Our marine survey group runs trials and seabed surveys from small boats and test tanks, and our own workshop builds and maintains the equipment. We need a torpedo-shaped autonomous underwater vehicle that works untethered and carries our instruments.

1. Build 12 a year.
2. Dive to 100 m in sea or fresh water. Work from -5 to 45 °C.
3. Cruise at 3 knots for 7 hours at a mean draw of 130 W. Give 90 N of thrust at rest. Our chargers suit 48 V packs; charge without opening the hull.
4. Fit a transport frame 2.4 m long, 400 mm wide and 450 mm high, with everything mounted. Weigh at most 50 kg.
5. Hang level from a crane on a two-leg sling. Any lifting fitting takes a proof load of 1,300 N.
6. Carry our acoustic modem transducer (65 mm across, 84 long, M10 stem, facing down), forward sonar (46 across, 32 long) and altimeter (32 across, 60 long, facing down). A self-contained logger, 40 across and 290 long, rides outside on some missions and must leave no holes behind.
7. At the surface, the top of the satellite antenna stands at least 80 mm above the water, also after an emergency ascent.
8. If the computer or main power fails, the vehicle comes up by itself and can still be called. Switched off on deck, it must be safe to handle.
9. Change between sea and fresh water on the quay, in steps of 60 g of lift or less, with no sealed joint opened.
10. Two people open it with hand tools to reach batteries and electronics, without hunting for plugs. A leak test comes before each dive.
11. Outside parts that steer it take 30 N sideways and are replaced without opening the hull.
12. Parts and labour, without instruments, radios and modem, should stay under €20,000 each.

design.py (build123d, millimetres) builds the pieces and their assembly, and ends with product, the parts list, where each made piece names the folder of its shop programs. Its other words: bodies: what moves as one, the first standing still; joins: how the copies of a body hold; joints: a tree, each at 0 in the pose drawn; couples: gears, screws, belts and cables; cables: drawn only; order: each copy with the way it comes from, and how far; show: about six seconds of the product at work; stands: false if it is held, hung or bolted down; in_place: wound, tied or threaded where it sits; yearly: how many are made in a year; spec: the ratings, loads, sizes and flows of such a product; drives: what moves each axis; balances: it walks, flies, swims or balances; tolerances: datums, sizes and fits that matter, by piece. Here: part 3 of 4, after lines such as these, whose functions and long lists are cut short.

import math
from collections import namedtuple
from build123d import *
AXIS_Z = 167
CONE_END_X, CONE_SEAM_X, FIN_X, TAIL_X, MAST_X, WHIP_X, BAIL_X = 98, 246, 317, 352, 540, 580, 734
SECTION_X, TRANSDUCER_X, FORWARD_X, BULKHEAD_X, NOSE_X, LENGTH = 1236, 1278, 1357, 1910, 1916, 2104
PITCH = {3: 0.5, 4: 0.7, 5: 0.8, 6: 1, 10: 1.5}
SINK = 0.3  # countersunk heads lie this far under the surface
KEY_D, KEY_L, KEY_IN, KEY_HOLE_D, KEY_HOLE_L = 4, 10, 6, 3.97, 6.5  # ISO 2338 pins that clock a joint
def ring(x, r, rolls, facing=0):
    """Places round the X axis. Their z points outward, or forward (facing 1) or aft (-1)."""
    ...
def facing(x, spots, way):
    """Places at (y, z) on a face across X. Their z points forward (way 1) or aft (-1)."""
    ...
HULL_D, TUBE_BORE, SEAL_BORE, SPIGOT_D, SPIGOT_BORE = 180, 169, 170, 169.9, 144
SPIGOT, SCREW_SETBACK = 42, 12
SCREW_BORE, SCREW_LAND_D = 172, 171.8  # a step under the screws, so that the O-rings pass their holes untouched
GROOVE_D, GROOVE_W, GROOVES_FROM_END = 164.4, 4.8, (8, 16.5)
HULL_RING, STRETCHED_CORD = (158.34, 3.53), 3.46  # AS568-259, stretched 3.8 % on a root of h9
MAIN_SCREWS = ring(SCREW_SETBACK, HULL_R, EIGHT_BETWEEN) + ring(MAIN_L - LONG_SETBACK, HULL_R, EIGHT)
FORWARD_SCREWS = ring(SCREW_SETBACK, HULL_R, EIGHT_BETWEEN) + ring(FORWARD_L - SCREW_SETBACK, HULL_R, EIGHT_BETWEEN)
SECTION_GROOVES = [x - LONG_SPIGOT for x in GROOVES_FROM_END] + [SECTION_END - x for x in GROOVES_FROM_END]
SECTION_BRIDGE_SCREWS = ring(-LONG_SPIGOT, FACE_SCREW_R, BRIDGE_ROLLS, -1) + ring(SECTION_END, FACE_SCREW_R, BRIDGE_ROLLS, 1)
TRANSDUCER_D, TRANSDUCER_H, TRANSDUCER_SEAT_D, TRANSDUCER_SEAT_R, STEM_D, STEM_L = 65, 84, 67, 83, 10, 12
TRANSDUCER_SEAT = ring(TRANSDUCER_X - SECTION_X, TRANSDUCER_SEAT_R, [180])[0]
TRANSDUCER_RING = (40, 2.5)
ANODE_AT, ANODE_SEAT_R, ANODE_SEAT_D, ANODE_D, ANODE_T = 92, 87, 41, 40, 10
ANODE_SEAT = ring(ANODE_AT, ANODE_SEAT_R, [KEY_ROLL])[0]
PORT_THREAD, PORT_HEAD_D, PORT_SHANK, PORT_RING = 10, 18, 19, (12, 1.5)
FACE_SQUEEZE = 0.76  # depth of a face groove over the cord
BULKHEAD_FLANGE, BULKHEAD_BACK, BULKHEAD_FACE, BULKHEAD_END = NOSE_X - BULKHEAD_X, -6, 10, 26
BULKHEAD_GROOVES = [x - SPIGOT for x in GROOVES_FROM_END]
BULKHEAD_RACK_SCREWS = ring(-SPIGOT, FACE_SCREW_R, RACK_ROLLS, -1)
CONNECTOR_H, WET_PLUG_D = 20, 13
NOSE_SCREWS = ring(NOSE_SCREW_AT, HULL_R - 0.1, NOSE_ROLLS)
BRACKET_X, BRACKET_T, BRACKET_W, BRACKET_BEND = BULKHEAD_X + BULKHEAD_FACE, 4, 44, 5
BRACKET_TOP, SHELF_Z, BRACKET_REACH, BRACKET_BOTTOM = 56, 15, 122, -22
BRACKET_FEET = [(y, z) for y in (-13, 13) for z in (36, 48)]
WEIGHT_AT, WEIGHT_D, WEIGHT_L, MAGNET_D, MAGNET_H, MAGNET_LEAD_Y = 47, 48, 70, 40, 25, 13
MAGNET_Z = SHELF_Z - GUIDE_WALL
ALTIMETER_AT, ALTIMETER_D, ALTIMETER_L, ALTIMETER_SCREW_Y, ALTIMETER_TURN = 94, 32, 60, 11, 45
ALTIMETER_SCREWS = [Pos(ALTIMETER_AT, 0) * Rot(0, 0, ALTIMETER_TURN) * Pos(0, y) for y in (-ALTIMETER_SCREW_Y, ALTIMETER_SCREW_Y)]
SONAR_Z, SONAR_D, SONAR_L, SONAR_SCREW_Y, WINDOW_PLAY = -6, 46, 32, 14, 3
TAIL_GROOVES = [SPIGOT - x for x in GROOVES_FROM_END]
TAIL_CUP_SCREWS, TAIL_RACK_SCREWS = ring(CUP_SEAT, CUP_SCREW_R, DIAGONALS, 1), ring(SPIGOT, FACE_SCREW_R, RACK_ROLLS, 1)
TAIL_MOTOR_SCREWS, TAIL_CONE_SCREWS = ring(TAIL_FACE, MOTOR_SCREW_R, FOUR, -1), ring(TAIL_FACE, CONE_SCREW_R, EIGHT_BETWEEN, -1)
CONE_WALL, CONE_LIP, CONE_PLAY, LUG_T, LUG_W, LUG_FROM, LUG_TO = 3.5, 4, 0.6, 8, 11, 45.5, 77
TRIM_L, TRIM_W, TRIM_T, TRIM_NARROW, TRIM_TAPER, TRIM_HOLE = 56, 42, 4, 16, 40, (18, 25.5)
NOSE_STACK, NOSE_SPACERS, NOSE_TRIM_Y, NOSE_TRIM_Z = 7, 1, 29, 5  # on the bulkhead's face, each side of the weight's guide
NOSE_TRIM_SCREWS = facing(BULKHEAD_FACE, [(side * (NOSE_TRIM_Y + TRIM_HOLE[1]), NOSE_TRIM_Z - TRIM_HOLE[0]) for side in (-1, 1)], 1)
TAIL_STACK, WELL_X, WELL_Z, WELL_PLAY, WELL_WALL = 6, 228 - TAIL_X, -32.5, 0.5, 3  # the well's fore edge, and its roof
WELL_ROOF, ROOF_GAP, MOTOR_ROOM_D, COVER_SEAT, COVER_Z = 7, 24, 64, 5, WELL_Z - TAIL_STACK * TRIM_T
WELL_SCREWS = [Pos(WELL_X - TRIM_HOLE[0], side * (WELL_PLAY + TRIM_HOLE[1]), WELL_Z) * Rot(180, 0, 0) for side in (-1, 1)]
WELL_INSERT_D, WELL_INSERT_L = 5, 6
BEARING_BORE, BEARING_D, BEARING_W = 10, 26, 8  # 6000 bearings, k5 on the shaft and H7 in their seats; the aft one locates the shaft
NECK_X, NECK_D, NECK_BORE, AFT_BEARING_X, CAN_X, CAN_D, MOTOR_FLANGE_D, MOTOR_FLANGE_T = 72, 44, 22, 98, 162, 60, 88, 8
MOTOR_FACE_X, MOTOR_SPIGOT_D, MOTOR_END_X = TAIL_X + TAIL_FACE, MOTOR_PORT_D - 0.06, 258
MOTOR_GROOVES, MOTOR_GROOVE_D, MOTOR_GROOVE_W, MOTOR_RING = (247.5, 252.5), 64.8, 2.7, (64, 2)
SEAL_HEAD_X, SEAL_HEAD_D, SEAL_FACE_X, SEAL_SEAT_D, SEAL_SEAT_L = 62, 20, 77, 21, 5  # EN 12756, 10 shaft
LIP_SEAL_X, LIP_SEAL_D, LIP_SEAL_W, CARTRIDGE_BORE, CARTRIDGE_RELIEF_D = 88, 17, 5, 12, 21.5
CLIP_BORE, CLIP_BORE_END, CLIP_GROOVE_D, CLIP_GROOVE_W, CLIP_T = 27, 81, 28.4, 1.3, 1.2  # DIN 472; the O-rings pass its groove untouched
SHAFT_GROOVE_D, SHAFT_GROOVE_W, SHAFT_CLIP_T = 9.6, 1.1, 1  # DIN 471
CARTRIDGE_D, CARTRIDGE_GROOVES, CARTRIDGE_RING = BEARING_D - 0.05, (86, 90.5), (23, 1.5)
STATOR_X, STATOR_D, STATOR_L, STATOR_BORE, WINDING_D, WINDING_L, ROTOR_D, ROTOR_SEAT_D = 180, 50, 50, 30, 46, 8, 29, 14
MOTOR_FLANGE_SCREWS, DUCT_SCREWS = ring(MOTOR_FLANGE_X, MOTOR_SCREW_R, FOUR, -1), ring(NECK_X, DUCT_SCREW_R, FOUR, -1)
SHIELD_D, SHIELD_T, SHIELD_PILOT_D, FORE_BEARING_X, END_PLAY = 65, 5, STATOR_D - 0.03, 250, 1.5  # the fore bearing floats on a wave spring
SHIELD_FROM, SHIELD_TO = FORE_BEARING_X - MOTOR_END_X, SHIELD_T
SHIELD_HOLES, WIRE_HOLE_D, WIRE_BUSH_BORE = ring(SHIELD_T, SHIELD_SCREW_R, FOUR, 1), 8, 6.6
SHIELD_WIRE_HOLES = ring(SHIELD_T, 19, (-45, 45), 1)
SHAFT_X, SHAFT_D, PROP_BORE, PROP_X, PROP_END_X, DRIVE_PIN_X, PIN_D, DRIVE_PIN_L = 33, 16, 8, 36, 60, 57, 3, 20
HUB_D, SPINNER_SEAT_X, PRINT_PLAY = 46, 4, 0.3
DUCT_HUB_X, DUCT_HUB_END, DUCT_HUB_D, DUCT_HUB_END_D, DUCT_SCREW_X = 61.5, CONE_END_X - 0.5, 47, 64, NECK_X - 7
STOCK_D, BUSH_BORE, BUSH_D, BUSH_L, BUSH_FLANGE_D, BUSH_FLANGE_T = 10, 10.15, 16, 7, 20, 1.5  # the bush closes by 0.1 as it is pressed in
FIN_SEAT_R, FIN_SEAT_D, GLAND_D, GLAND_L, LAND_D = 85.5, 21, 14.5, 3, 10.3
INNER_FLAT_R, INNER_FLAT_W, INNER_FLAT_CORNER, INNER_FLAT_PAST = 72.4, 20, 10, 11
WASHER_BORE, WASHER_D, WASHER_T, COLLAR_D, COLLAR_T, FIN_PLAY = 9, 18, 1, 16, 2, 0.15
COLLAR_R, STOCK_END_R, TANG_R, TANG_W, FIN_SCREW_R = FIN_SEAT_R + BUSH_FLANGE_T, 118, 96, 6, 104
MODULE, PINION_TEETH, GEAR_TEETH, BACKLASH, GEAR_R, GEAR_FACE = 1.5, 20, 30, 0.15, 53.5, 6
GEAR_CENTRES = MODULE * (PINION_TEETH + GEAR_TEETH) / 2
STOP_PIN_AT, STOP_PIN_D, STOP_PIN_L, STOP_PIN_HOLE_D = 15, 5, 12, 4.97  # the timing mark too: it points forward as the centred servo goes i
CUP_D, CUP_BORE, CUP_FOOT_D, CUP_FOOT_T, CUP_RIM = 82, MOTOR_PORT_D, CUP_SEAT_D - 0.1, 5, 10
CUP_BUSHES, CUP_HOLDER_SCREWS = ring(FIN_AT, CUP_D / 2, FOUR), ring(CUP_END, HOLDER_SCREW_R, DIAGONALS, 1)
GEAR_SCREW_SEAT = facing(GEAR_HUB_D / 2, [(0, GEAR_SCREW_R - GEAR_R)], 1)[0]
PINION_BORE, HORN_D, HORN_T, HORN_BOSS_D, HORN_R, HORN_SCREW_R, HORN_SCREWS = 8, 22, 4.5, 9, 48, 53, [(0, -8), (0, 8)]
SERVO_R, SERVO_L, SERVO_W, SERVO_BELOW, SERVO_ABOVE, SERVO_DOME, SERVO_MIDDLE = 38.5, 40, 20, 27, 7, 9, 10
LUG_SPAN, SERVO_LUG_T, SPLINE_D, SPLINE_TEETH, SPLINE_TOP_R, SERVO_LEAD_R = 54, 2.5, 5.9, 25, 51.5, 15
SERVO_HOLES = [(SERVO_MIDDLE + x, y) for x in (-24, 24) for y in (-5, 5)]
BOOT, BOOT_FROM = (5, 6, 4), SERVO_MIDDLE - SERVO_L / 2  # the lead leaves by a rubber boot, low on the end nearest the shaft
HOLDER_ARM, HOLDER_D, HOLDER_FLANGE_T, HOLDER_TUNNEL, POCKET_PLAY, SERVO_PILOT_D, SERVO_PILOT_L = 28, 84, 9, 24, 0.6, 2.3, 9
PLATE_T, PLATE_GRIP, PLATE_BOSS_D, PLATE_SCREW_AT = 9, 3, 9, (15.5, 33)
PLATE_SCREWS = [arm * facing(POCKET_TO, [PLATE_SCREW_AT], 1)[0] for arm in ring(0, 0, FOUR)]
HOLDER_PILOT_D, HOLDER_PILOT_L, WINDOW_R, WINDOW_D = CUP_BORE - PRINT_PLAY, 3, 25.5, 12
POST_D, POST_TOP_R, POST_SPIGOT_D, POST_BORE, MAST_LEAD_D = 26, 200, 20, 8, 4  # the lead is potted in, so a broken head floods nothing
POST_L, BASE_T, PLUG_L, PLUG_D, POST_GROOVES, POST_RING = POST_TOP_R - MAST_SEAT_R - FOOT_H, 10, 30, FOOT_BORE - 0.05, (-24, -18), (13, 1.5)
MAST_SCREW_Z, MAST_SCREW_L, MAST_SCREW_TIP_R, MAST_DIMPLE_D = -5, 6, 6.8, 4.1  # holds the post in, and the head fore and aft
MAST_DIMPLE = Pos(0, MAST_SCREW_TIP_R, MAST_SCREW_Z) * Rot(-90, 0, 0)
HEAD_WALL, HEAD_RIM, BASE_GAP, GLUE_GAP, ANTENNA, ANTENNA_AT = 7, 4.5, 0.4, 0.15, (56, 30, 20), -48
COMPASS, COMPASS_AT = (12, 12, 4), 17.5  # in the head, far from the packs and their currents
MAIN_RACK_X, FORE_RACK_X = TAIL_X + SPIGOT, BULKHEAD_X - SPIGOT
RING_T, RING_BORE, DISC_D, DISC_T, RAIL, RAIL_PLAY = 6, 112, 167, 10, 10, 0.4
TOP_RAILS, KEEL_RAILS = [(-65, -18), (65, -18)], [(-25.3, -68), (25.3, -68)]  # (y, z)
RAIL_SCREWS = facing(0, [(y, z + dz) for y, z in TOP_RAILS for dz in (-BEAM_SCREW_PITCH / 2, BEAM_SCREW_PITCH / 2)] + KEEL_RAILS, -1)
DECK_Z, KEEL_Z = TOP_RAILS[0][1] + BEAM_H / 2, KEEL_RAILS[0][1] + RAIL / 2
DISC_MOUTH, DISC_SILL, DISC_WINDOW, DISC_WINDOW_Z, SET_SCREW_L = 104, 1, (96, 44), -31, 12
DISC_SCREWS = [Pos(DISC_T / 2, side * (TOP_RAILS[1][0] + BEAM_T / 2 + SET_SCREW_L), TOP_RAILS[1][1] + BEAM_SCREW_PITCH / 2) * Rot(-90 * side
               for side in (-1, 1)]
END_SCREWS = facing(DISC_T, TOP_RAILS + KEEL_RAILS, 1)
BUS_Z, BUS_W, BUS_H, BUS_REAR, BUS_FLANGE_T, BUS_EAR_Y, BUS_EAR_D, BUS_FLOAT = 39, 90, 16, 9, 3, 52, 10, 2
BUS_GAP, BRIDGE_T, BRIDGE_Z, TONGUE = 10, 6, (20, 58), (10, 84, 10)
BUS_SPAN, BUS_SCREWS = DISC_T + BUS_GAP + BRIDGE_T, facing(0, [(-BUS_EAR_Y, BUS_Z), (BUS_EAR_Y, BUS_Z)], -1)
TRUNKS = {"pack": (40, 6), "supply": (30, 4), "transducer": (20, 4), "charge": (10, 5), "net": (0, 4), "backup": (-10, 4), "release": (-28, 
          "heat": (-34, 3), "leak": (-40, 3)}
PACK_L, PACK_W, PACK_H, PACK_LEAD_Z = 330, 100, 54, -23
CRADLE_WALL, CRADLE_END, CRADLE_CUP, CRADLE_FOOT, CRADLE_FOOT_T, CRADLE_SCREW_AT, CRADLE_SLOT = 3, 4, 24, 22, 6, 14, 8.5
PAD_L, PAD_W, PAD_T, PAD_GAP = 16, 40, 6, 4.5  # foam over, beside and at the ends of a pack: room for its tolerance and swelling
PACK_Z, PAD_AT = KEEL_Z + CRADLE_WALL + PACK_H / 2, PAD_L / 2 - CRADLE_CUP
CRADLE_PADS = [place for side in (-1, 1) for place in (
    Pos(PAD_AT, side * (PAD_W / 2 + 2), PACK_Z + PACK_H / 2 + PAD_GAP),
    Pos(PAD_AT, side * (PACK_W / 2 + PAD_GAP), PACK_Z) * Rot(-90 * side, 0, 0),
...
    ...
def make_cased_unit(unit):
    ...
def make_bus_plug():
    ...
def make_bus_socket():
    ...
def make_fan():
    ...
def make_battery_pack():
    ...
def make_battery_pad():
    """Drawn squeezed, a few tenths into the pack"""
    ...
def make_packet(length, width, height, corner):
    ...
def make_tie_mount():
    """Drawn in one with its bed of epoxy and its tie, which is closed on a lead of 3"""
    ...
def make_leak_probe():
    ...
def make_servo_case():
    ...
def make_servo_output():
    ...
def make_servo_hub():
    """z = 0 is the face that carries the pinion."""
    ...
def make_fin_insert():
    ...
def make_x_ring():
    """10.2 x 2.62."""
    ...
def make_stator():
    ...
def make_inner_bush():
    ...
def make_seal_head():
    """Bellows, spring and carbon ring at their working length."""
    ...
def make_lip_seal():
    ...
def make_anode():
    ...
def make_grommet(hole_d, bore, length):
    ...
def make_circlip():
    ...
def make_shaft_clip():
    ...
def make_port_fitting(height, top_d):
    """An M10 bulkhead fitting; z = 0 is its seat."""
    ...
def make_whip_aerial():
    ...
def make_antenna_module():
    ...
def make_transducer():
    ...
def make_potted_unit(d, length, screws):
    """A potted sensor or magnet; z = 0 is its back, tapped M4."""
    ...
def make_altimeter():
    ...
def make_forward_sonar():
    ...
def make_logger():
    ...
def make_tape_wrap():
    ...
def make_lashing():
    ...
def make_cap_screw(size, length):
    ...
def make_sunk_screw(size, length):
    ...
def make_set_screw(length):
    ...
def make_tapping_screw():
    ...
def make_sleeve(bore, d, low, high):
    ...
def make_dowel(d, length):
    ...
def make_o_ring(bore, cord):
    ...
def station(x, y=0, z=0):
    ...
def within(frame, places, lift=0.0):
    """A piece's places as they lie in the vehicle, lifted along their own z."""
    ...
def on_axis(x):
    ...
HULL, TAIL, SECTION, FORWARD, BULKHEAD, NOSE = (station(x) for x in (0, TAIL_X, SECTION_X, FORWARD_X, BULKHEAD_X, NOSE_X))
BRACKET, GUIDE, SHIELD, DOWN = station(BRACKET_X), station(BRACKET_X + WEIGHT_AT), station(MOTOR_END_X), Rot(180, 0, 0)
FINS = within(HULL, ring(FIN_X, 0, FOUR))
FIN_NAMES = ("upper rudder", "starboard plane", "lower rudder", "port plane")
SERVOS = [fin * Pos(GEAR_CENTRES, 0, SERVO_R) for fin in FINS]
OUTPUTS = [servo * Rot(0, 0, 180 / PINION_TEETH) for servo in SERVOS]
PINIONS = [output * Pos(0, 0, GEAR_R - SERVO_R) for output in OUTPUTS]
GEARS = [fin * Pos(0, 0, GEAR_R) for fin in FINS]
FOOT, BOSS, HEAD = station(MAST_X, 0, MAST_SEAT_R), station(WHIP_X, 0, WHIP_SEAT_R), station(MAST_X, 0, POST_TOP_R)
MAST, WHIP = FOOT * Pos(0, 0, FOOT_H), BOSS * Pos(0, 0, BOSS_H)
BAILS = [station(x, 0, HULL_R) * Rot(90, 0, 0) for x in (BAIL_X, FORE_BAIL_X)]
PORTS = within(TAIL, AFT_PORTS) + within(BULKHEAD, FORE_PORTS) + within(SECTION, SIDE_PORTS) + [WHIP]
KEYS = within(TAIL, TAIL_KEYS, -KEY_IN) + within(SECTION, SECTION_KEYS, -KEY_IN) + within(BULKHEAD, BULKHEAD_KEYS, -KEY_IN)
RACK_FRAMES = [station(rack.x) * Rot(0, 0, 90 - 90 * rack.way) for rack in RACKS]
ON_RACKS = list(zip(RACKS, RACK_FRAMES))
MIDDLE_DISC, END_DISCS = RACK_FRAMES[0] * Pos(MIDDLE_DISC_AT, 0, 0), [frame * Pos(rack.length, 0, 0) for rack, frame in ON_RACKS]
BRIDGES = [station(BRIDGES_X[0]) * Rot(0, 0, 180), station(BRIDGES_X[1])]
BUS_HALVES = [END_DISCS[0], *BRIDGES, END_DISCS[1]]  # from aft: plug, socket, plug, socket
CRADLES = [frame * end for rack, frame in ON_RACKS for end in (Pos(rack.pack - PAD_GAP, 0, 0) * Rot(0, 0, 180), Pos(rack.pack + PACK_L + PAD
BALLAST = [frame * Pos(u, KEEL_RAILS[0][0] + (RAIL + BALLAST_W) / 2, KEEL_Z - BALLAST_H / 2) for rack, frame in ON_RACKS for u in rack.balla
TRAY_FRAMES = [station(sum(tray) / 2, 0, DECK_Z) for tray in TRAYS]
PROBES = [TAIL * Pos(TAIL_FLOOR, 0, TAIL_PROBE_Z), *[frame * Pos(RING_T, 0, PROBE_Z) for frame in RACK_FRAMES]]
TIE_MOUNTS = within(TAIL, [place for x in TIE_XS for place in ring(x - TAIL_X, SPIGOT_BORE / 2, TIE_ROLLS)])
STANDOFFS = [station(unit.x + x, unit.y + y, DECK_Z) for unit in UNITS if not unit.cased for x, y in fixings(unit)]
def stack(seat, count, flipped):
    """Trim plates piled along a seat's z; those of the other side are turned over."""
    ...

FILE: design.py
NOSE_STACKS = [stack(BULKHEAD * Pos(BULKHEAD_FACE, side * NOSE_TRIM_Y, NOSE_TRIM_Z) * Rot(0, 90, 0), NOSE_STACK, side < 0) for side in (-1, 1)]
TAIL_STACKS = [stack(TAIL * Pos(WELL_X, side * WELL_PLAY, WELL_Z) * Rot(0, 180, 0), TAIL_STACK, side < 0) for side in (-1, 1)]
TRIM_SPACERS = [place for pile in NOSE_STACKS for place in pile[:NOSE_SPACERS]]
TRIM_WEIGHTS = [place for pile in NOSE_STACKS for place in pile[NOSE_SPACERS:]] + [place for pile in TAIL_STACKS for place in pile]


def seat_of(unit):
    return station(unit.x, unit.y, TRAY_Z if unit.cased else BOARD_Z)


Screw = namedtuple("Screw", "standard size length lock places")
SUNK, CAP, LOCK, PATCH = "ISO10642", "ISO4762", "thread lock", "nylon patch"  # a patch where a screw comes out in service
# All are A4 stainless. Those in the sea go in with jointing compound, which keeps water out of their holes;
# the bare countersinks and threads bond every section to the anode.
SCREWS = {
    "Tail": Screw(SUNK, 5, 10, PATCH, within(TAIL, MAIN_SCREWS[:8], -SINK)),
    "Hull": Screw(SUNK, 5, 10, PATCH, within(TAIL, MAIN_SCREWS[8:], -SINK) + within(FORWARD, FORWARD_SCREWS, -SINK)),
    "Nose": Screw(SUNK, 4, 12, PATCH, within(NOSE, NOSE_SCREWS, -SINK)),
    "Cup": Screw(CAP, 4, 12, LOCK, within(TAIL, TAIL_CUP_SCREWS, CUP_FOOT_T)),
    "Holder": Screw(CAP, 3, 16, PATCH, within(TAIL, CUP_HOLDER_SCREWS, HOLDER_FLANGE_T)),
    "Rail": Screw(SUNK, 4, 16, LOCK, [place for frame in RACK_FRAMES for place in within(frame, RAIL_SCREWS, -SINK)]),
    "Gear": Screw(SUNK, 4, 16, LOCK, [gear * GEAR_SCREW_SEAT * Pos(0, 0, -SINK) for gear in GEARS]),
    "Pinion": Screw(SUNK, 3, 10, LOCK, [pinion * Pos(x, y, GEAR_FACE - SINK) for pinion in PINIONS for x, y in HORN_SCREWS]),
    "Hub": Screw(CAP, 3, 6, LOCK, [pinion * Pos(0, 0, HORN_SCREW_R - GEAR_R) for pinion in PINIONS]),
    "Fin": Screw(CAP, 3, 12, PATCH, [fin * facing(TANG_W / 2, [(0, FIN_SCREW_R)], 1)[0] for fin in FINS]),
    "Shield": Screw(CAP, 3, 12, LOCK, within(SHIELD, SHIELD_HOLES)),
    "Motor": Screw(CAP, 4, 16, LOCK, within(HULL, MOTOR_FLANGE_SCREWS)),
    "Cone": Screw(CAP, 4, 16, LOCK, within(TAIL, TAIL_CONE_SCREWS, LUG_T)),
    "Duct": Screw(CAP, 4, 16, LOCK, within(HULL, DUCT_SCREWS, NECK_X - DUCT_SCREW_X)),
    "Anode": Screw(SUNK, 5, 16, PATCH, within(SECTION, [ANODE_SEAT], ANODE_T - SINK)),
    "Spinner": Screw(CAP, 4, 40, LOCK, within(HULL, facing(SPINNER_SEAT_X, [(0, 0)], -1))),
    "Rack": Screw(CAP, 4, 16, PATCH, within(TAIL, TAIL_RACK_SCREWS, RING_T) + within(BULKHEAD, BULKHEAD_RACK_SCREWS, RING_T)),
    "Cradle": Screw(CAP, 4, 16, PATCH, [cradle * Pos(CRADLE_SCREW_AT, y, KEEL_Z + CRADLE_FOOT_T) for cradle in CRADLES for y, _ in KEEL_RAILS]),
    "Ballast": Screw(CAP, 4, 16, PATCH, [place for weight in BALLAST for place in within(weight, ballast_screws(), RAIL)]),
    "Tray": Screw(CAP, 4, 10, PATCH, [frame * Pos(x, y, TRAY_T) for k, frame in enumerate(TRAY_FRAMES) for x, y in tray_holes(k)[0]]),
    "Bracket": Screw(CAP, 4, 10, LOCK, within(BRACKET, facing(BRACKET_T, BRACKET_FEET, 1))),
    "Sensor": Screw(CAP, 4, 10, LOCK, within(BRACKET, facing(BRACKET_REACH - BRACKET_T, [(y, SONAR_Z) for y in both(2 * SONAR_SCREW_Y)], -1))
                    + within(BRACKET, ALTIMETER_SCREWS, SHELF_Z + BRACKET_T)),
    "Magnet": Screw(CAP, 4, 14, LOCK, [GUIDE * Pos(0, 0, SHELF_Z + BRACKET_T)]),
    "Nose trim": Screw(CAP, 4, 35, PATCH, within(BULKHEAD, NOSE_TRIM_SCREWS, NOSE_STACK * TRIM_T)),
    "Cover": Screw(CAP, 4, 35, PATCH, within(TAIL, WELL_SCREWS, TAIL_STACK * TRIM_T + COVER_SEAT)),
    "End disc": Screw(CAP, 4, 16, PATCH, [place for disc in END_DISCS for place in within(disc, END_SCREWS)]),
    "Bridge": Screw(CAP, 4, 16, LOCK, within(SECTION, SECTION_BRIDGE_SCREWS, BRIDGE_T)),
    "Bus": Screw(CAP, 3, 10, PATCH, [place for half in BUS_HALVES for place in within(half, BUS_SCREWS, BUS_FLANGE_T)]),
    "Unit": Screw(CAP, 3, 5, PATCH, [seat_of(unit) * Pos(x, y, EAR_T if unit.cased else BOARD_T) for unit in UNITS for x, y in fixings(unit)]),
}
SERVO_SCREWS = [servo * Pos(x, y, SERVO_LUG_T) for servo in SERVOS for x, y in SERVO_HOLES] + within(station(FIN_X), PLATE_SCREWS, PLATE_GRIP)
SET_SCREWS = within(MIDDLE_DISC, DISC_SCREWS)


def copies(piece, places):
    return [place * piece for place in places]


def screws(kind):
    screw = SCREWS[kind]
    return copies((make_cap_screw if screw.standard == CAP else make_sunk_screw)(screw.size, screw.length), screw.places)


def rails(frame, spots):
    return [frame * Pos(0, y, z) for y, z in spots]


if __name__ == "__main__":
    hull_grooves = [TAIL_X + x for x in TAIL_GROOVES] + [SECTION_X + x for x in SECTION_GROOVES] + [BULKHEAD_X + x for x in BULKHEAD_GROOVES]
    bearings = [on_axis(AFT_BEARING_X), on_axis(FORE_BEARING_X)]
    assembly = Compound(children=[
        TAIL * make_tail_housing(),  # Tail housing-1
        TAIL * make_main_tube(),  # Main tube-1
        SECTION * make_transducer_section(),  # Transducer section-1
        FORWARD * make_forward_tube(),  # Forward tube-1
        BULKHEAD * make_fore_bulkhead(),  # Fore bulkhead-1
        NOSE * make_nose_fairing(),  # Nose fairing-1
        TAIL * make_tail_cone(),  # Tail cone-1
        TAIL * make_trim_cover(),  # Trim cover-1
        *copies(make_sleeve(4, WELL_INSERT_D, -WELL_INSERT_L, 0), within(TAIL, WELL_SCREWS)),  # Cone insert
        *screws("Cover"),  # Cover screw, nylon patch
        *copies(make_trim_weight(), TRIM_WEIGHTS),  # Trim weight
        *copies(make_trim_spacer(), TRIM_SPACERS),  # Trim spacer
        *screws("Nose trim"),  # Nose trim screw, nylon patch
        *copies(make_o_ring(GROOVE_D, STRETCHED_CORD), map(on_axis, hull_grooves)),  # Hull O-ring
        *copies(make_dowel(KEY_D, KEY_L), KEYS),  # Key pin
        *screws("Tail"),  # Tail screw, nylon patch
        *screws("Hull"),  # Hull screw, nylon patch
        *screws("Nose"),  # Nose screw, nylon patch
        *screws("Cone"),  # Cone screw, thread lock
        *copies(make_bail(), BAILS),  # Bail
        FOOT * make_mast_foot(),  # Mast foot-1
        MAST * make_mast_post(),  # Mast post-1
        MAST * make_sleeve(MAST_LEAD_D, POST_BORE - 0.05, -PLUG_L, 0),  # Mast potting-1
        *copies(make_o_ring(*POST_RING), [MAST * Pos(0, 0, z) for z in POST_GROOVES]),  # Mast O-ring
        MAST * MAST_DIMPLE * Pos(0, 0, MAST_SCREW_L) * make_set_screw(MAST_SCREW_L),  # Mast screw, nylon patch-1
        HEAD * make_antenna_base(),  # Antenna base-1
        HEAD * make_antenna_head(),  # Antenna head-1
        HEAD * Pos(ANTENNA_AT, 0, BASE_T) * make_antenna_module(),  # Antenna module-1
        HEAD * Pos(COMPASS_AT, 0, BASE_T) * make_packet(*COMPASS, 0.5),  # Compass-1
        BOSS * make_whip_boss(),  # Whip boss-1
        WHIP * make_whip_aerial(),  # Whip aerial-1
        *copies(make_o_ring(*PORT_RING), within(Pos(), PORTS, FACE_SQUEEZE * PORT_RING[1] / 2)),  # Port O-ring
        PORTS[0] * make_port_fitting(14, 14),  # Magnetic switch-1
        PORTS[1] * make_port_fitting(10, 15),  # Depth sensor-1
        PORTS[2] * make_port_fitting(16, 15),  # Relief valve-1
        *copies(make_port_fitting(CONNECTOR_H, WET_PLUG_D), PORTS[3:6]),  # Bulkhead connector
        PORTS[6] * make_port_fitting(16, 15),  # Charging port-1
        PORTS[7] * make_port_fitting(14, 15),  # Vacuum port-1
        SECTION * ANODE_SEAT * make_anode(),  # Anode-1
        *screws("Anode"),  # Anode screw, nylon patch
        SECTION * TRANSDUCER_SEAT * make_transducer(),  # Modem transducer-1
        SECTION * TRANSDUCER_SEAT * Pos(0, 0, FACE_SQUEEZE * TRANSDUCER_RING[1] / 2) * make_o_ring(*TRANSDUCER_RING),  # Transducer O-ring-1
        BRACKET * make_nose_bracket(),  # Nose bracket-1
        *screws("Bracket"),  # Bracket screw, thread lock
        *screws("Sensor"),  # Sensor screw, thread lock
        GUIDE * make_weight_guide(),  # Weight guide-1
        GUIDE * Pos(0, 0, MAGNET_Z) * DOWN * make_potted_unit(MAGNET_D, MAGNET_H, [(0, 0)]),  # Release magnet-1
        *screws("Magnet"),  # Magnet screw, thread lock
        GUIDE * Pos(0, 0, MAGNET_Z - MAGNET_H) * make_ejector_spring(),  # Ejector spring-1
        GUIDE * Pos(0, 0, MAGNET_Z - MAGNET_H - WEIGHT_L) * make_drop_weight(),  # Drop weight-1
        BRACKET * Pos(ALTIMETER_AT, 0, SHELF_Z) * Rot(0, 0, ALTIMETER_TURN) * DOWN * make_altimeter(),  # Altimeter-1
        BRACKET * Pos(BRACKET_REACH, 0, SONAR_Z) * Rot(0, 90, 0) * make_forward_sonar(),  # Forward sonar-1
        station(LOGGER_X, 0, -LOGGER_R) * make_logger(),  # Hydrophone logger-1
        *copies(make_tape_wrap(), map(station, TAPE_XS)),  # Tape wrap
        station(ROPE_X) * make_lashing(),  # Rope lashing-1
        HULL * make_motor_housing(),  # Motor housing-1
        SHIELD * make_bearing_shield(),  # Bearing shield-1
        *copies(make_grommet(WIRE_HOLE_D, WIRE_BUSH_BORE, SHIELD_TO - SHIELD_FROM), within(SHIELD, SHIELD_WIRE_HOLES)),  # Wire grommet
        on_axis(STATOR_X) * make_stator(),  # Thruster stator-1
        on_axis(STATOR_X) * make_sleeve(ROTOR_SEAT_D, ROTOR_D, 0, STATOR_L),  # Thruster rotor-1
        HULL * make_propeller_shaft(),  # Propeller shaft-1
        *copies(make_sleeve(BEARING_BORE, 15.1, 0, BEARING_W), bearings),  # Bearing inner ring
        *copies(make_sleeve(15.2, BEARING_D, 0, BEARING_W), bearings),  # Bearing outer ring
        on_axis(MOTOR_END_X) * make_sleeve(21, BEARING_D - 0.2, 0, END_PLAY),  # Wave washer-1
        on_axis(AFT_BEARING_X - SHAFT_CLIP_T) * make_shaft_clip(),  # Shaft circlip-1
        HULL * make_seal_cartridge(),  # Seal cartridge-1
        *copies(make_o_ring(*CARTRIDGE_RING), map(on_axis, CARTRIDGE_GROOVES)),  # Cartridge O-ring
        on_axis(LIP_SEAL_X) * make_lip_seal(),  # Shaft seal-1
        on_axis(SEAL_FACE_X) * make_sleeve(11, SEAL_SEAT_D + 0.06, 0, SEAL_SEAT_L),  # Face seal seat-1
        on_axis(SEAL_HEAD_X) * make_seal_head(),  # Face seal head-1
        on_axis(SEAL_FACE_X - CLIP_T) * make_circlip(),  # Circlip-1
        on_axis(PROP_END_X) * make_sleeve(PROP_BORE + 0.4, SEAL_HEAD_D, 0, SEAL_HEAD_X - PROP_END_X),  # Propeller washer-1
        *copies(make_o_ring(*MOTOR_RING), map(on_axis, MOTOR_GROOVES)),  # Motor O-ring
        *screws("Shield"),  # Shield screw, thread lock
        *screws("Motor"),  # Motor screw, thread lock
        HULL * make_duct(),  # Duct-1
        *screws("Duct"),  # Duct screw, thread lock
        station(DRIVE_PIN_X, 0, -DRIVE_PIN_L / 2) * make_dowel(PIN_D, DRIVE_PIN_L),  # Drive pin-1
        HULL * make_propeller(),  # Propeller-1
        HULL * make_spinner(),  # Spinner-1
        *screws("Spinner"),  # Spinner screw, thread lock
        *copies(make_fin(), FINS),  # Fin
        *copies(make_fin_tip(), FINS),  # Fin tip
        *copies(make_fin_insert(), [fin * Pos(-TANG_W / 2, 0, FIN_SCREW_R) for fin in FINS]),  # Fin insert
        *screws("Fin"),  # Fin screw, nylon patch
        *copies(make_fin_shaft(), FINS),  # Fin shaft
        *copies(make_fin_bush(), within(Pos(), FINS, FIN_SEAT_R)),  # Fin bush
        *copies(make_x_ring(), within(Pos(), FINS, FIN_SEAT_R - BUSH_L - GLAND_L / 2)),  # Fin X-ring
        *copies(make_sleeve(WASHER_BORE, WASHER_D, -WASHER_T, 0), within(Pos(), FINS, INNER_FLAT_R - FIN_PLAY)),  # Thrust washer
        TAIL * make_bearing_cup(),  # Bearing cup-1
        *screws("Cup"),  # Cup screw, thread lock
        *copies(make_inner_bush(), within(TAIL, CUP_BUSHES)),  # Inner bush

        *copies(make_fin_gear(), GEARS),  # Fin gear
        *screws("Gear"),  # Gear screw, thread lock
        *copies(make_dowel(STOP_PIN_D, STOP_PIN_L), [gear * Pos(STOP_PIN_AT, 0, GEAR_FACE - STOP_PIN_L) for gear in GEARS]),  # Stop pin
        *copies(make_pinion(), PINIONS),  # Pinion
        *screws("Pinion"),  # Pinion screw, thread lock
        *copies(make_servo_hub(), PINIONS),  # Servo hub
        *screws("Hub"),  # Hub screw, thread lock
        *copies(make_servo_output(), OUTPUTS),  # Servo output
        *copies(make_servo_case(), SERVOS),  # Servo case
        *copies(make_tapping_screw(), SERVO_SCREWS),  # Servo screw
        station(FIN_X) * make_servo_holder(),  # Servo holder-1
        station(FIN_X) * make_servo_plate(),  # Servo plate-1
        *screws("Holder"),  # Holder screw, nylon patch
        *copies(make_rack_ring(), RACK_FRAMES),  # Rack ring
        *copies(make_main_top_rail(), rails(RACK_FRAMES[0], TOP_RAILS)),  # Main top rail
        *copies(make_main_keel_rail(), rails(RACK_FRAMES[0], KEEL_RAILS)),  # Main keel rail
        *copies(make_forward_top_rail(), rails(RACK_FRAMES[1], TOP_RAILS)),  # Forward top rail
        *copies(make_forward_keel_rail(), rails(RACK_FRAMES[1], KEEL_RAILS)),  # Forward keel rail
        *screws("Rail"),  # Rail screw, thread lock
        *screws("Rack"),  # Rack screw, nylon patch
        MIDDLE_DISC * make_rack_disc(),  # Rack disc-1
        *copies(make_set_screw(SET_SCREW_L), SET_SCREWS),  # Disc screw
        *copies(make_end_disc(), END_DISCS),  # End disc
        *screws("End disc"),  # End disc screw, nylon patch
        *copies(make_connector_bridge(), BRIDGES),  # Connector bridge
        *screws("Bridge"),  # Bridge screw, thread lock
        *copies(make_bus_plug(), BUS_HALVES[::2]),  # Bus plug
        *copies(make_bus_socket(), BUS_HALVES[1::2]),  # Bus socket
        *screws("Bus"),  # Bus screw, nylon patch
        *copies(make_ballast_weight(), BALLAST),  # Ballast weight
        *screws("Ballast"),  # Ballast screw, nylon patch
        *copies(make_battery_pack(), [frame * Pos(rack.pack, 0, PACK_Z) for rack, frame in ON_RACKS]),  # Battery pack
        *copies(make_battery_cradle(), CRADLES),  # Battery cradle
        *copies(make_battery_pad(), [cradle * pad for cradle in CRADLES for pad in CRADLE_PADS]),  # Battery pad
        *screws("Cradle"),  # Cradle screw, nylon patch
        *copies(make_leak_probe(), PROBES),  # Leak probe
        *copies(make_tie_mount(), TIE_MOUNTS),  # Tie mount
        TRAY_FRAMES[0] * make_drive_tray(),  # Drive tray-1
        TRAY_FRAMES[1] * make_control_tray(),  # Control tray-1
        TRAY_FRAMES[2] * make_payload_tray(),  # Payload tray-1
        station(PACK_HOLE_X, PACK_HOLE_Y, TRAY_Z) * make_grommet(PACK_HOLE_D, PACK_HOLE_D - 4, TRAY_T + 1),  # Tray grommet-1
        *screws("Tray"),  # Tray screw, nylon patch
        *copies(make_sleeve(3, STANDOFF_D, 0, STANDOFF_L), STANDOFFS),  # Standoff
        *screws("Unit"),  # Unit screw, nylon patch
        seat_of(TAIL_BOARD) * make_tail_board(),  # Tail board-1
        seat_of(POWER_BOARD) * make_power_board(),  # Power board-1
        seat_of(DRIVER) * make_cased_unit(DRIVER),  # Thruster driver-1
        seat_of(CHOPPER) * make_cased_unit(CHOPPER),  # Brake chopper-1
        seat_of(SERVO_CONVERTER) * make_cased_unit(SERVO_CONVERTER),  # Servo converter-1
        seat_of(CONVERTER) * make_cased_unit(CONVERTER),  # Instrument converter-1
        seat_of(RADIO) * make_bought_board(RADIO),  # Radio board-1
        *copies(make_bought_board(COMPUTER), map(seat_of, (COMPUTER, PAYLOAD_COMPUTER))),  # Computer
        seat_of(SWITCH) * make_bought_board(SWITCH),  # Ethernet switch-1
        seat_of(FAN) * make_fan(),  # Fan-1
        seat_of(PACK_FUSE) * make_cased_unit(PACK_FUSE),  # Pack fuse-1
        seat_of(MODEM) * make_bought_board(MODEM),  # Modem board-1
        seat_of(INERTIAL_UNIT) * make_cased_unit(INERTIAL_UNIT),  # Inertial unit-1
        seat_of(BACKUP) * make_cased_unit(BACKUP),  # Backup battery-1
        station(*DESICCANT_AT, TRAY_Z) * make_packet(*DESICCANT, 5),  # Desiccant-1
    ])


# ======== The product
def xyz(v):
    return [round(c, 3) for c in v]


def way_of(place):
    return xyz(place.z_axis.direction)


def names(piece, numbers):
    return [f"{piece}-{n}" for n in numbers]


def screw_name(kind):
    return f"{kind} screw, {SCREWS[kind].lock}" if kind in SCREWS else kind


def made(name, material, finish, **more):
    return {name: {"folder": name.lower().replace(" ", "_"), "material": material, "finish": finish, **more}}


def bought(name, what, finish, material=None, grams=None, **more):
    return {name: {"bought": what, "finish": finish, **({"material": material} if material else {}), **({"grams": grams} if grams else {}), **more}}


def thread(male, size, start, end):
    return {"male": male, "d": size, "pitch": PITCH[size], "from": list(start), "to": list(end)}


def port(name, what, finish, grams, material="aluminium 6061-T6"):
    return bought(name, what, finish, material, grams, threads=[thread(True, PORT_THREAD, (0, 0, 0), (0, 0, -PORT_SHANK))])


def potted(name, what, grams, spots, material="TPU"):
    return bought(name, what, "black plastic", material, grams, threads=[thread(False, 4, (0, y, 0), (0, y, 9)) for y in spots])


def fitted(*features, **more):
    return {"general": "ISO 2768-mK", "features": list(features), **more}


def fit(at, size, **more):
    return {"at": list(at), "size": size, **more}


def fine_face(at, size):
    return fit(at, size, ra=0.8)


def seat_fits(mouth, way, setback=SCREW_SETBACK):
    return [fit((mouth + way * 4, -SCREW_BORE / 2, 0), "H9"), fine_face((mouth + way * (setback + 18), -SEAL_BORE / 2, 0), "H8")]


def spigot_fits(shoulder, way, setback=SCREW_SETBACK):
    return [fit((shoulder + way * 4, -SCREW_LAND_D / 2, 0), "h9"), fine_face((shoulder + way * (setback + 9), -SPIGOT_D / 2, 0), "js8")]


def groove_fits(middles, root_d):
    return [fine_face((x, -root_d / 2, 0), "h9") for x in middles]


def lead(d, colour, *corners):
    """A cable through corners given from the hull's axis, bent to 3.3 diameters."""
    points = [Vector(x, y, z + AXIS_Z) for x, y, z in corners]
    ways = [(b - a).normalized() for a, b in zip(points, points[1:])]
    through = [(points[0], ways[0])]
    for corner, u, v in zip(points[1:], ways, ways[1:]):
        back = 3.3 * d * math.tan(math.radians(u.get_angle(v)) / 2)
        through += [(corner - u * back, u), (corner + v * back, v)]
    through.append((points[-1], ways[-1]))
    return {"d": d, "finish": f"{colour} rubber", "through": [["hull", xyz(point), xyz(way)] for point, way in through]}


def down_to(unit, socket, z):
    """The last two corners of a cable that comes along at height z and drops into a plug."""
    x, y = unit.x + unit.sockets[socket][0], unit.y + unit.sockets[socket][1]
    return (x, y, z), (x, y, (TRAY_Z if unit.cased else BOARD_Z) + plug_top(unit))


def hop(d, colour, start, end, z, *via):
    return lead(d, colour, *reversed(down_to(*start, z)), *[(x, y, z) for x, y in via], *down_to(*end, z))


def bus_pole(k, name, behind=0):
    """Where a cable enters half k of the bus connectors."""
    return (BUS_HALVES[k] * Pos(-BUS_REAR - behind, 0, 0)).position.X, TRUNKS[name][0], BUS_Z


def aft_trunk(name, colour, start, z, *via):
    """From a plug on the main rack, at height z and through points (x, z) on its own line, to the rack's bus plug."""
    y, d = TRUNKS[name]
    return lead(d, colour, *reversed(down_to(*start, z)), *[(x, y, height) for x, height in via], bus_pole(0, name))


def fore_trunk(name, colour, *via):
    """From the forward rack's bus socket."""
    return lead(TRUNKS[name][1], colour, bus_pole(3, name), bus_pole(3, name, 20), *via)


def servo_lead(roll, socket):
    """A ribbon of three cores: out of the boot, back between the servos, and up to the tail board."""
    cores, boot_x = [], FIN_X + GEAR_CENTRES + BOOT_FROM - BOOT[0]
    for side, colour in ((-1.5, "brown"), (0, "red"), (1.5, "orange")):
        inside = [tuple((Rot(roll, 0, 0) * Pos(x, side, r)).position)
                  for x, r in ((boot_x, SERVO_LEAD_R), (boot_x - 5, SERVO_LEAD_R), (boot_x - 5, 5), (404, 5))]
        shift = -side if roll == 180 else side
        plug = [(x, y + shift, z) for x, y, z in down_to(TAIL_BOARD, socket, 32)]
        cores.append(lead(1.5, colour, *inside, (428, *plug[0][1:]), *plug))
    return cores


def port_end(k, along):
    """A point on the axis of port k, so far out from its seat."""
    x, y, z = (PORTS[k] * Pos(0, 0, along)).position
    return x, y, z - AXIS_Z


def from_port(k, x):
    end = port_end(k, -PORT_SHANK)
    return end, (x, *end[1:])


def tied(k):
    """The corners of a lead that runs along the tail housing's wall over pair k of the tie mounts, and turns in to pass the rack's ring."""
    return [tuple(ring(x, r, TIE_ROLLS)[k].position)
            for x, r in ((TIE_XS[0] - TIE_MOUNT_W, TIED_LEAD_R), (TIE_XS[1] + TIE_MOUNT_W, TIED_LEAD_R), (MAIN_RACK_X - 2, OUTER_LANE * math.sqrt(2)))]


def put(copies_, way=None, travel=0):
    step = {"put": [copies_] if isinstance(copies_, str) else copies_}
    return {**step, "from": list(way), "travel": travel} if way else step


def led(copy, *moves):
    return {"put": [copy], "path": [xyz(move) for move in moves]}


def driven(kind, numbers=None, places=None, travel=None):
    """Steps that drive screws along their own axes; those that point the same way share a step."""
    places, by_way = places or SCREWS[kind].places, {}
    for n in numbers or range(1, len(places) + 1):
        by_way.setdefault(tuple(way_of(places[n - 1])), []).append(f"{screw_name(kind)}-{n}")
    return [put(same, way, travel or SCREWS[kind].length + 4) for way, same in by_way.items()]


def span(first, count):
    return range(first, first + count)


def group(name, *steps):
    return {"group": name, "steps": list(steps)}


FORE, AFT, UP, UNDER, PORT_SIDE = (1, 0, 0), (-1, 0, 0), (0, 0, 1), (0, 0, -1), (0, 1, 0)
PORT_COPIES = ["Magnetic switch-1", "Depth sensor-1", "Relief valve-1", *names("Bulkhead connector", (1, 2, 3)), "Charging port-1", "Vacuum port-1",
               "Whip aerial-1"]
BUS_COPIES = ["Bus plug-1", "Bus socket-1", "Bus plug-2", "Bus socket-2"]
TRAY_COPIES = ["Drive tray-1", "Control tray-1", "Payload tray-1"]
UNIT_COPIES = ["Tail board-1", "Thruster driver-1", "Servo converter-1", "Brake chopper-1", "Radio board-1", "Computer-1", "Ethernet switch-1",
               "Fan-1", "Instrument converter-1", "Power board-1", "Pack fuse-1", "Modem board-1", "Computer-2", "Inertial unit-1", "Backup battery-1"]
STANDOFF_TRAYS = [k for k, units in enumerate(TRAY_UNITS) for unit in units if not unit.cased for _ in fixings(unit)]
UNIT_SCREW_TRAYS = [k for k, units in enumerate(TRAY_UNITS) for unit in units for _ in fixings(unit)]


def port_steps(k):
    way = way_of(PORTS[k])
    return [put(f"Port O-ring-{k + 1}", way, 10), put(PORT_COPIES[k], way, PORT_SHANK + 5)]


def fin_drive_steps(n):
    out = FINS[n - 1].z_axis.direction
    return [put(f"Fin X-ring-{n}", xyz(out), 20), put(f"Fin bush-{n}", xyz(out), 15), put(f"Thrust washer-{n}", FORE, 95),
            group(f"gear {n}", put(f"Fin gear-{n}"), put(f"Stop pin-{n}", xyz(-out), 10)), put(f"@gear {n}", FORE, 110),
            put(f"Fin shaft-{n}", xyz(out), 60), *driven("Gear", [n])]


def servo_steps(n):
    out = way_of(FINS[n - 1])
    return [*driven("Servo screw", span(4 * n - 3, 4), SERVO_SCREWS, 14),
            put(f"Servo hub-{n}", out, 8), *driven("Hub", [n]), put(f"Pinion-{n}", out, 8), *driven("Pinion", span(2 * n - 1, 2))]


def fin_steps(n):
    out = way_of(FINS[n - 1])
    return [group(f"fin {n}", put(f"Fin-{n}"), put(f"Fin insert-{n}", FORE, 80), put(f"Fin tip-{n}", out, 35)),
            put(f"@fin {n}", out, 30), *driven("Fin", [n], travel=60)]


def tray_steps(k):
    def own(trays):
        return [n for n, tray in enumerate(trays, 1) if tray == k]
    return [group(f"tray {k + 1}", put(TRAY_COPIES[k]), put(names("Standoff", own(STANDOFF_TRAYS)), UNDER, 12),
                  put([copy for copy, unit in zip(UNIT_COPIES, UNITS) if unit in TRAY_UNITS[k]], UP, 20),
                  *driven("Unit", own(UNIT_SCREW_TRAYS))),
            put(f"@tray {k + 1}", UP, 90), *driven("Tray", span(4 * k + 1, 4))]


def cradle_steps(n, way):
    pads = names("Battery pad", span(len(CRADLE_PADS) * (n - 1) + 1, len(CRADLE_PADS)))
    return [group(f"cradle {n}", put(f"Battery cradle-{n}"), put(pads, [-c for c in way], 25)), put(f"@cradle {n}", way, 25)]


def bus_steps(k, carrier, way):
    """Half k of the bus connectors on its disc or bridge, and that onto its seat from the given way."""
    back = [-c for c in way]
    return [group(f"bus {k + 1}", put(carrier), put(BUS_COPIES[k], back, 30), *driven("Bus", span(2 * k + 1, 2))), put(f"@bus {k + 1}", way, 20)]


def rack_group(k, name, trays, *fittings):
    rack, n = RACKS[k], k + 1
    inward, outward = (rack.way, 0, 0), (-rack.way, 0, 0)
    return group(f"{name.lower()} rack", put(f"Rack ring-{n}"), put(f"Leak probe-{n + 1}", inward, 10),
                 put(names(f"{name} top rail", (1, 2)) + names(f"{name} keel rail", (1, 2)), inward, 20), *driven("Rail", span(6 * k + 1, 6)),
                 *fittings,
                 group(f"battery {n}", put(f"Battery pack-{n}"), *cradle_steps(2 * n - 1, outward), *cradle_steps(2 * n, inward)),
                 put(f"@battery {n}", UP, 150), *driven("Cradle", span(4 * k + 1, 4)),
                 *[step for tray in trays for step in tray_steps(tray)],
                 *bus_steps(3 * k, f"End disc-{n}", inward), *driven("End disc", span(4 * k + 1, 4)))


def ballast_steps(k):
    weights = span(1 + k * len(MAIN_RACK.ballast), len(RACKS[k].ballast))
    return [put(names("Ballast weight", weights), UNDER, 25), *driven("Ballast", span(2 * weights[0] - 1, 2 * len(weights)))] if weights else []


def pile_steps(piece, first, count, way, travel):
    """Two stacks, a pair of plates at a time."""
    return [put(names(piece, (first + k, first + count + k)), way, travel) for k in range(count)]


YELLOW, GREY, BLACK, STEEL = "#f0b400 paint", "#4d4946 anodised aluminium", "#17171b plastic", "stainless steel"
ALLOY, A4, NITRILE = "aluminium 6061-T6", "stainless steel 316", "rubber NBR"
SERVO = "digital servo 40 x 20 with potentiometer, 5 V 2 A, 2 N m, 0.18 s per 60 degrees"
MOTOR = "frameless brushless motor 50 x 50 with Hall encoder, 48 V 350 W, 1 N m, 3000 rpm"
TAPE = "self-adhesive glossy PVC tape 50 mm, wound"
PACK_ENDS = [rack.x + rack.way * (rack.pack + PACK_L) for rack in RACKS]
FACE_SEAL = "mechanical face seal for a shaft of 10, bellows type, silicon carbide on carbon, 16 bar at 3600 rpm"
BUS = "blind-mate drawer connector with guide pins, 4 poles of 30 A and 20 of 5 A, 60 V, float mount of 2 each way"
NOSE_WEIGHTS = NOSE_STACK - NOSE_SPACERS
LANE, OUTER_LANE = WINDOW_R * math.sqrt(0.5), 36  # y and z of the leads that pass through the servo holder, and round it
WINDING_X, WIRE_YZ = STATOR_X + STATOR_L + WINDING_L, SHIELD_WIRE_HOLES[0].position.Z
AFT_PROBE_X, FORE_PROBE_X, PROBE_TOP = MAIN_RACK_X + RING_T + PROBE[0] / 2, FORE_RACK_X - RING_T - PROBE[0] / 2, PROBE_Z + PROBE[2] / 2
MAGNET_X, ALTIMETER_X, SONAR_X = BRACKET_X + WEIGHT_AT, BRACKET_X + ALTIMETER_AT, BRACKET_X + BRACKET_REACH + 10

product = {
    "name": "Torpedo-shaped autonomous underwater vehicle",
    "yearly": 12,
    "pieces": {
        **made("Tail housing", ALLOY, YELLOW, inside="aluminium"), **made("Main tube", ALLOY, YELLOW),
        **made("Transducer section", ALLOY, "#5e5853 anodised aluminium"), **made("Forward tube", ALLOY, GREY), **made("Fore bulkhead", ALLOY, GREY),
        **made("Nose fairing", "PA12", YELLOW), **made("Tail cone", "PA12", YELLOW), **made("Bail", ALLOY, YELLOW),
        **made("Mast foot", ALLOY, YELLOW), **made("Mast post", ALLOY, YELLOW), **made("Whip boss", ALLOY, YELLOW),
        **made("Antenna head", "resin", "#e6b273 paint"), **made("Antenna base", "resin", "#e6b273 paint"),
        **made("Nose bracket", "aluminium 5052-H32", "aluminium"), **made("Drop weight", "mild steel S235", "zinc steel"),
        **made("Trim weight", A4, STEEL), **made("Trim spacer", "PA12", BLACK), **made("Trim cover", "PA12", YELLOW),
        **made("Weight guide", "PA12", BLACK), **made("Ejector spring", "stainless steel 304", STEEL),
        **made("Seal cartridge", ALLOY, "#202024 anodised aluminium"),
        **made("Motor housing", ALLOY, "#202024 anodised aluminium"), **made("Bearing shield", ALLOY, "aluminium"), **made("Propeller shaft", A4, STEEL),
        **made("Duct", "PA12", BLACK), **made("Propeller", "PA12", BLACK), **made("Spinner", ALLOY, "#202024 anodised aluminium"),
        **made("Fin", "PA12", YELLOW), **made("Fin tip", "PA12", "#2b3a8c plastic"), **made("Fin shaft", A4, STEEL),
        **made("Fin bush", "acetal (POM)", BLACK), **made("Fin gear", "alloy steel 42CrMo4", "blackened steel"),
        **made("Pinion", "alloy steel 42CrMo4", "blackened steel"),
        **made("Servo holder", "PA12", "#d98a1e plastic"), **made("Servo plate", "PA12", "#d98a1e plastic"), **made("Bearing cup", ALLOY, "aluminium"),
        **made("Rack ring", ALLOY, "aluminium"), **made("Rack disc", "acetal (POM)", "white plastic"),
        **made("End disc", "acetal (POM)", "white plastic"), **made("Connector bridge", ALLOY, "aluminium"),
        **made("Main top rail", ALLOY, "aluminium"), **made("Main keel rail", ALLOY, "aluminium"),
        **made("Forward top rail", ALLOY, "aluminium"), **made("Forward keel rail", ALLOY, "aluminium"),
        **made("Ballast weight", "mild steel S235", "zinc steel"), **made("Battery cradle", "PA12", "grey plastic"),
        **made("Drive tray", "aluminium 5052-H32", "aluminium"), **made("Control tray", "aluminium 5052-H32", "aluminium"),
        **made("Payload tray", "aluminium 5052-H32", "aluminium"),
        **made("Tail board", "FR4", "green plastic"), **made("Power board", "FR4", "green plastic"),
        **{screw_name(kind): {"bought": f"{screw.standard} M{screw.size}x{screw.length}", "material": A4,
                              "finish": YELLOW if kind in ("Tail", "Nose") else STEEL}  # these heads are painted
           for kind, screw in SCREWS.items()},
        **bought("Servo screw", "TAPPING 2.9x9.5", STEEL, A4), **bought("Disc screw", f"ISO4026 M4x{SET_SCREW_L}", STEEL, A4),
        **bought("Mast screw, nylon patch", f"ISO4026 M4x{MAST_SCREW_L}", STEEL, A4),
        **bought("Cone insert", f"INSERT M4x{WELL_INSERT_L}", STEEL, A4), **bought("Standoff", f"STANDOFF M3x{STANDOFF_L}", "zinc steel"),
        **bought("Drive pin", f"ISO2338 3x{DRIVE_PIN_L}", STEEL, A4), **bought("Stop pin", f"ISO2338 {STOP_PIN_D}x{STOP_PIN_L}", "steel"),
        **bought("Key pin", f"ISO2338 {KEY_D}x{KEY_L}", STEEL, A4),
        **bought("Bearing inner ring", "BEARING 6000", "steel"), **bought("Bearing outer ring", "BEARING 6000", "steel"),
        **bought("Circlip", "circlip DIN 472 27 x 1.2", STEEL, "stainless spring steel 301", 1.5, flexible=True),
        **bought("Shaft circlip", "circlip DIN 471 10 x 1", STEEL, "stainless spring steel 301", 0.4, flexible=True),
        # Drawn flat at its fitted height, half of its free one
        **bought("Wave washer", "bearing preload wave washer 21 x 25.8, 3 high when free, 50 N", "steel", "spring steel", 0.5),
        **bought("Propeller washer", "washer 8.4 x 20 x 2", STEEL, A4, 4),
        **bought("Cartridge O-ring", "ORING 23x1.5", "black rubber", NITRILE), **bought("Mast O-ring", "ORING 13x1.5", "black rubber", NITRILE),
        **bought("Hull O-ring", "ORING {}x{}".format(*HULL_RING), "black rubber", NITRILE), **bought("Port O-ring", "ORING 12x1.5", "black rubber", NITRILE),
        **bought("Motor O-ring", "ORING 64x2", "black rubber", NITRILE), **bought("Transducer O-ring", "ORING 40x2.5", "black rubber", NITRILE),
        **bought("Fin X-ring", "X-ring seal 10.2 x 2.62", "black rubber", NITRILE, 0.3),
        **bought("Face seal head", FACE_SEAL, STEEL, A4, 12), **bought("Face seal seat", FACE_SEAL, "blackened steel", A4, 4),
        **bought("Shaft seal", "lip seal DIN 3760 10 x 17 x 5, behind the face seal", "brown rubber", "rubber FKM", 2),
        **bought("Inner bush", "flanged plain bearing 8 x 10 x 7.5", "grey plastic", "acetal (POM)", 0.4),
        **bought("Wire grommet", "sleeve grommet for a hole of 8", "black rubber", NITRILE, 0.5),
        **bought("Tray grommet", "sleeve grommet for a hole of 20", "black rubber", NITRILE, 1),
        **bought("Mast potting", "epoxy potting resin", "black plastic", "resin", 1.5),
        **bought("Thrust washer", "PTFE thrust washer 9 x 18 x 1", "white plastic", "PTFE", 0.4),
        **bought("Fin insert", "hexagon standoff M3 x 25, 5.5 across flats, A4", STEEL, A4, 4.6, threads=[thread(False, 3, (0, 0, 0), (-10, 0, 0))]),
        **bought("Servo case", SERVO, "black plastic", "PA6-GF30", 62),
        **bought("Servo output", SERVO, "steel", "steel C45", 3,
                 threads=[thread(False, 3, (0, 0, SPLINE_TOP_R - SERVO_R), (0, 0, SPLINE_TOP_R - SERVO_R - 7))]),
        **bought("Servo hub", "round servo hub, 25 teeth", "#b8362c paint", ALLOY, 4,
                 threads=[thread(False, 3, (x, y, 0), (x, y, -HORN_T)) for x, y in HORN_SCREWS]),
        **bought("Thruster stator", MOTOR, "copper", "electrical steel M270-35A", 480), **bought("Thruster rotor", MOTOR, "steel", "steel C45", 190),
        **port("Magnetic switch", "latching magnetic reed switch in an M10 bulkhead housing, 100 V 0.5 A", "#b8362c paint", 14),
        **port("Depth sensor", "depth sensor 30 bar, error within 1 %, I2C, 5 V, M10", "#b8362c paint", 16),
        **port("Relief valve", "pressure relief valve M10, 0.7 bar", "#202024 paint", 16),
        **port("Vacuum port", "vacuum test port with plug, M10", "#202024 paint", 14),
        **port("Bulkhead connector", "wet-mate bulkhead connector M10 with its plug, 6 poles, 3 A", "black rubber", 30, A4),
        **port("Charging port", "capped charging connector M10, 60 V 15 A", "#b8362c paint", 36, A4),
        **port("Whip aerial", "submersible UHF whip antenna, M10 foot", "#26262e plastic", 70, "TPU"),
        **bought("Anode", "zinc disc anode 40 x 10", "zinc steel", "zinc", 82),
        **bought("Compass", "three-axis magnetometer module, potted, 5 V 0.01 W", "#1f5f9c plastic", "FR4", 2),
        **bought("Antenna module", "GNSS and Iridium patch antennas with amplifier, 5 V 1 W", "white plastic", "FR4", 70),
        **bought("Modem transducer", "acoustic modem transducer 18 to 34 kHz, potted, M10 stainless stem", "#1b1a24 plastic", "TPU", 480,
                 threads=[thread(True, STEM_D, (0, 0, 0), (0, 0, -STEM_L))]),
        **potted("Release magnet", "magnet, permanent holding pot 40 x 25 with release coil, potted, 200 N unpowered, 12 V 6 W pulse", 200, [0], "stainless steel 430"),
        **potted("Altimeter", "echo sounder altimeter 500 kHz, 12 V 1 W", 110, both(2 * ALTIMETER_SCREW_Y)),
        **potted("Forward sonar", "forward obstacle sonar 200 kHz, 12 V 1 W", 120, both(2 * SONAR_SCREW_Y)),
        **bought("Hydrophone logger", "self-contained hydrophone logger 40 x 290", BLACK, "PVC", 480),
        **bought("Tape wrap", TAPE, "#131318 plastic", "PVC", 27),
        **bought("Rope lashing", "braided nylon rope 10 mm, knotted", "white fabric", "fabric", 45),
        **bought("Battery pack", "lithium-polymer battery 13S 48 V 10.4 Ah with protection and thermistor, 30 A", "#2456a8 plastic", "PVC", 3500),
        **bought("Backup battery", "12 V 4 A backup supply, lithium battery 3S 2.6 Ah with charger, protection, thermistor and remote on/off",
                 "#2456a8 plastic", "ABS", 200),
        **bought("Pack fuse", "blade fuse 20 A 58 V in its holder", "black plastic", "PA6-GF30", 15),
        **bought("Desiccant", "silica gel sachet 20 g, self-adhesive", "white fabric", "fabric", 20),
        **bought("Battery pad", f"self-adhesive foam tape {PAD_L} x {PAD_T}", "black rubber", "foam", 0.5),
        **bought("Leak probe", "leak probe, two electrodes in a sponge", "#3a7bd0 plastic", "FR4", 2),
        **bought("Tie mount", f"cable tie mount {TIE_MOUNT_W} x {TIE_MOUNT_W} with its tie {TIE_W}", "white plastic", "PA6", 0.5),
        **bought("Bus plug", f"{BUS}, pin half", "black plastic", "PBT-GF30", 55), **bought("Bus socket", f"{BUS}, socket half", "black plastic", "PBT-GF30", 50),
        **bought("Brake chopper", "shunt regulator (brake chopper) 57 V 15 A with its resistor, 4.7 ohms, 25 W lasting", "aluminium", ALLOY, 70),
        **bought("Thruster driver", "three-phase motor driver 60 V 30 A, Hall inputs", "#202024 paint", ALLOY, 190),
        **bought("Servo converter", "DC-DC converter 48 V to 5 V 10 A", "aluminium", ALLOY, 130),
        **bought("Instrument converter", "DC-DC converter 48 V to 12 V 6 A", "aluminium", ALLOY, 130),
        **bought("Radio board", "GNSS, Iridium, UHF and wireless bridge board, 12 V 4 W, outside aerials", "#1f5f9c plastic", "FR4", 70),
        **bought("Computer", "single-board computer with heat sink, 12 V 8 W", "#1d6b3a plastic", "FR4", 95),
        **bought("Ethernet switch", "Ethernet switch board, 12 V 1 W", "#202024 plastic", "FR4", 25),
        **bought("Fan", "blower fan 40 x 20, 12 V 1 W", "black plastic", "PBT-GF30", 25),
        **bought("Modem board", "acoustic modem board, 12 V 25 W sending", "#1d6b3a plastic", "FR4", 170),
        **bought("Inertial unit", "inertial unit, 5 V 0.5 W", "#d9661e paint", ALLOY, 55),
    },
    "bodies": {
        "hull": ["Tail housing-1"],
        "propeller": ["Propeller shaft-1", "Thruster rotor-1", *names("Bearing inner ring", (1, 2)), "Drive pin-1", "Propeller-1", "Spinner-1",
                      f"{screw_name('Spinner')}-1", "Shaft circlip-1", "Face seal head-1", "Propeller washer-1"],
        **{fin: [f"{piece}-{n}" for piece in ("Fin", "Fin tip", "Fin insert", screw_name("Fin"), "Fin shaft", "Fin gear", screw_name("Gear"), "Stop pin")]
           for n, fin in enumerate(FIN_NAMES, 1)},
        **{f"{fin} pinion": [f"{piece}-{n}" for piece in ("Servo output", "Servo hub", screw_name("Hub"), "Pinion")]
           + names(screw_name("Pinion"), span(2 * n - 1, 2)) for n, fin in enumerate(FIN_NAMES, 1)},
    },
    "joins": [
        *[[copy, "Main tube-1", "weld"] for copy in ("Bail-1", "Whip boss-1", "Mast foot-1")],  # TIG fillets of 3 all round; seal faces are cut after
        ["Bail-2", "Forward tube-1", "weld"],  # likewise
        ["Antenna base-1", "Mast post-1", "glue"], ["Mast potting-1", "Mast post-1", "glue"],  # epoxy
        *[[copy, "Antenna base-1", "glue"] for copy in ("Antenna head-1", "Antenna module-1", "Compass-1")],
        *[[f"Key pin-{n}", piece, "press"] for n, piece in enumerate(["Tail housing-1"] * 2 + ["Transducer section-1"] * 2 + ["Fore bulkhead-1"], 1)],
        ["Thruster stator-1", "Motor housing-1", "glue"], ["Thruster rotor-1", "Propeller shaft-1", "glue"],  # retaining compound
        ["Shaft seal-1", "Seal cartridge-1", "press"], ["Face seal seat-1", "Seal cartridge-1", "press"],
        ["Face seal head-1", "Propeller shaft-1", "press"],  # by their rubber cup and bellows
        *[[copy, "Bearing shield-1", "press"] for copy in names("Wire grommet", (1, 2))],
        *[[copy, "Propeller shaft-1", "press"] for copy in names("Bearing inner ring", (1, 2))],
        *[[f"{a}-{n}", f"{b}-{n}", how] for n in span(1, 4)
          for a, b, how in (("Fin tip", "Fin", "glue"), ("Fin insert", "Fin", "glue"), ("Stop pin", "Fin gear", "press"))],
        *[[copy, "Tail housing-1", "press"] for copy in names("Fin bush", span(1, 4))],
        *[[copy, "Bearing cup-1", "press"] for copy in names("Inner bush", span(1, 4))],
        *[[f"Standoff-{n}", TRAY_COPIES[k], "press"] for n, k in enumerate(STANDOFF_TRAYS, 1)],
        ["Leak probe-1", "Tail housing-1", "glue"], ["Leak probe-2", "Rack ring-1", "glue"], ["Leak probe-3", "Rack ring-2", "glue"],
        *[[copy, "Tail housing-1", "glue"] for copy in names("Tie mount", span(1, len(TIE_MOUNTS)))],
        *[[f"Battery pad-{k + 1}", f"Battery cradle-{k // len(CRADLE_PADS) + 1}", "glue"] for k in range(len(CRADLES) * len(CRADLE_PADS))],
        ["Desiccant-1", "Payload tray-1", "glue"], ["Tray grommet-1", "Payload tray-1", "press"],
        ["Drop weight-1", "Release magnet-1", "magnet"], *[[copy, "Tail cone-1", "press"] for copy in names("Cone insert", (1, 2))],  # set hot
        # The tape sticks by its own adhesive, and its stretched turns carry the load
        *[[wrap, piece, "glue"] for wrap in names("Tape wrap", (1, 2)) for piece in ("Forward tube-1", "Hydrophone logger-1")],
        ["Rope lashing-1", "Forward tube-1", "tie"],
    ],
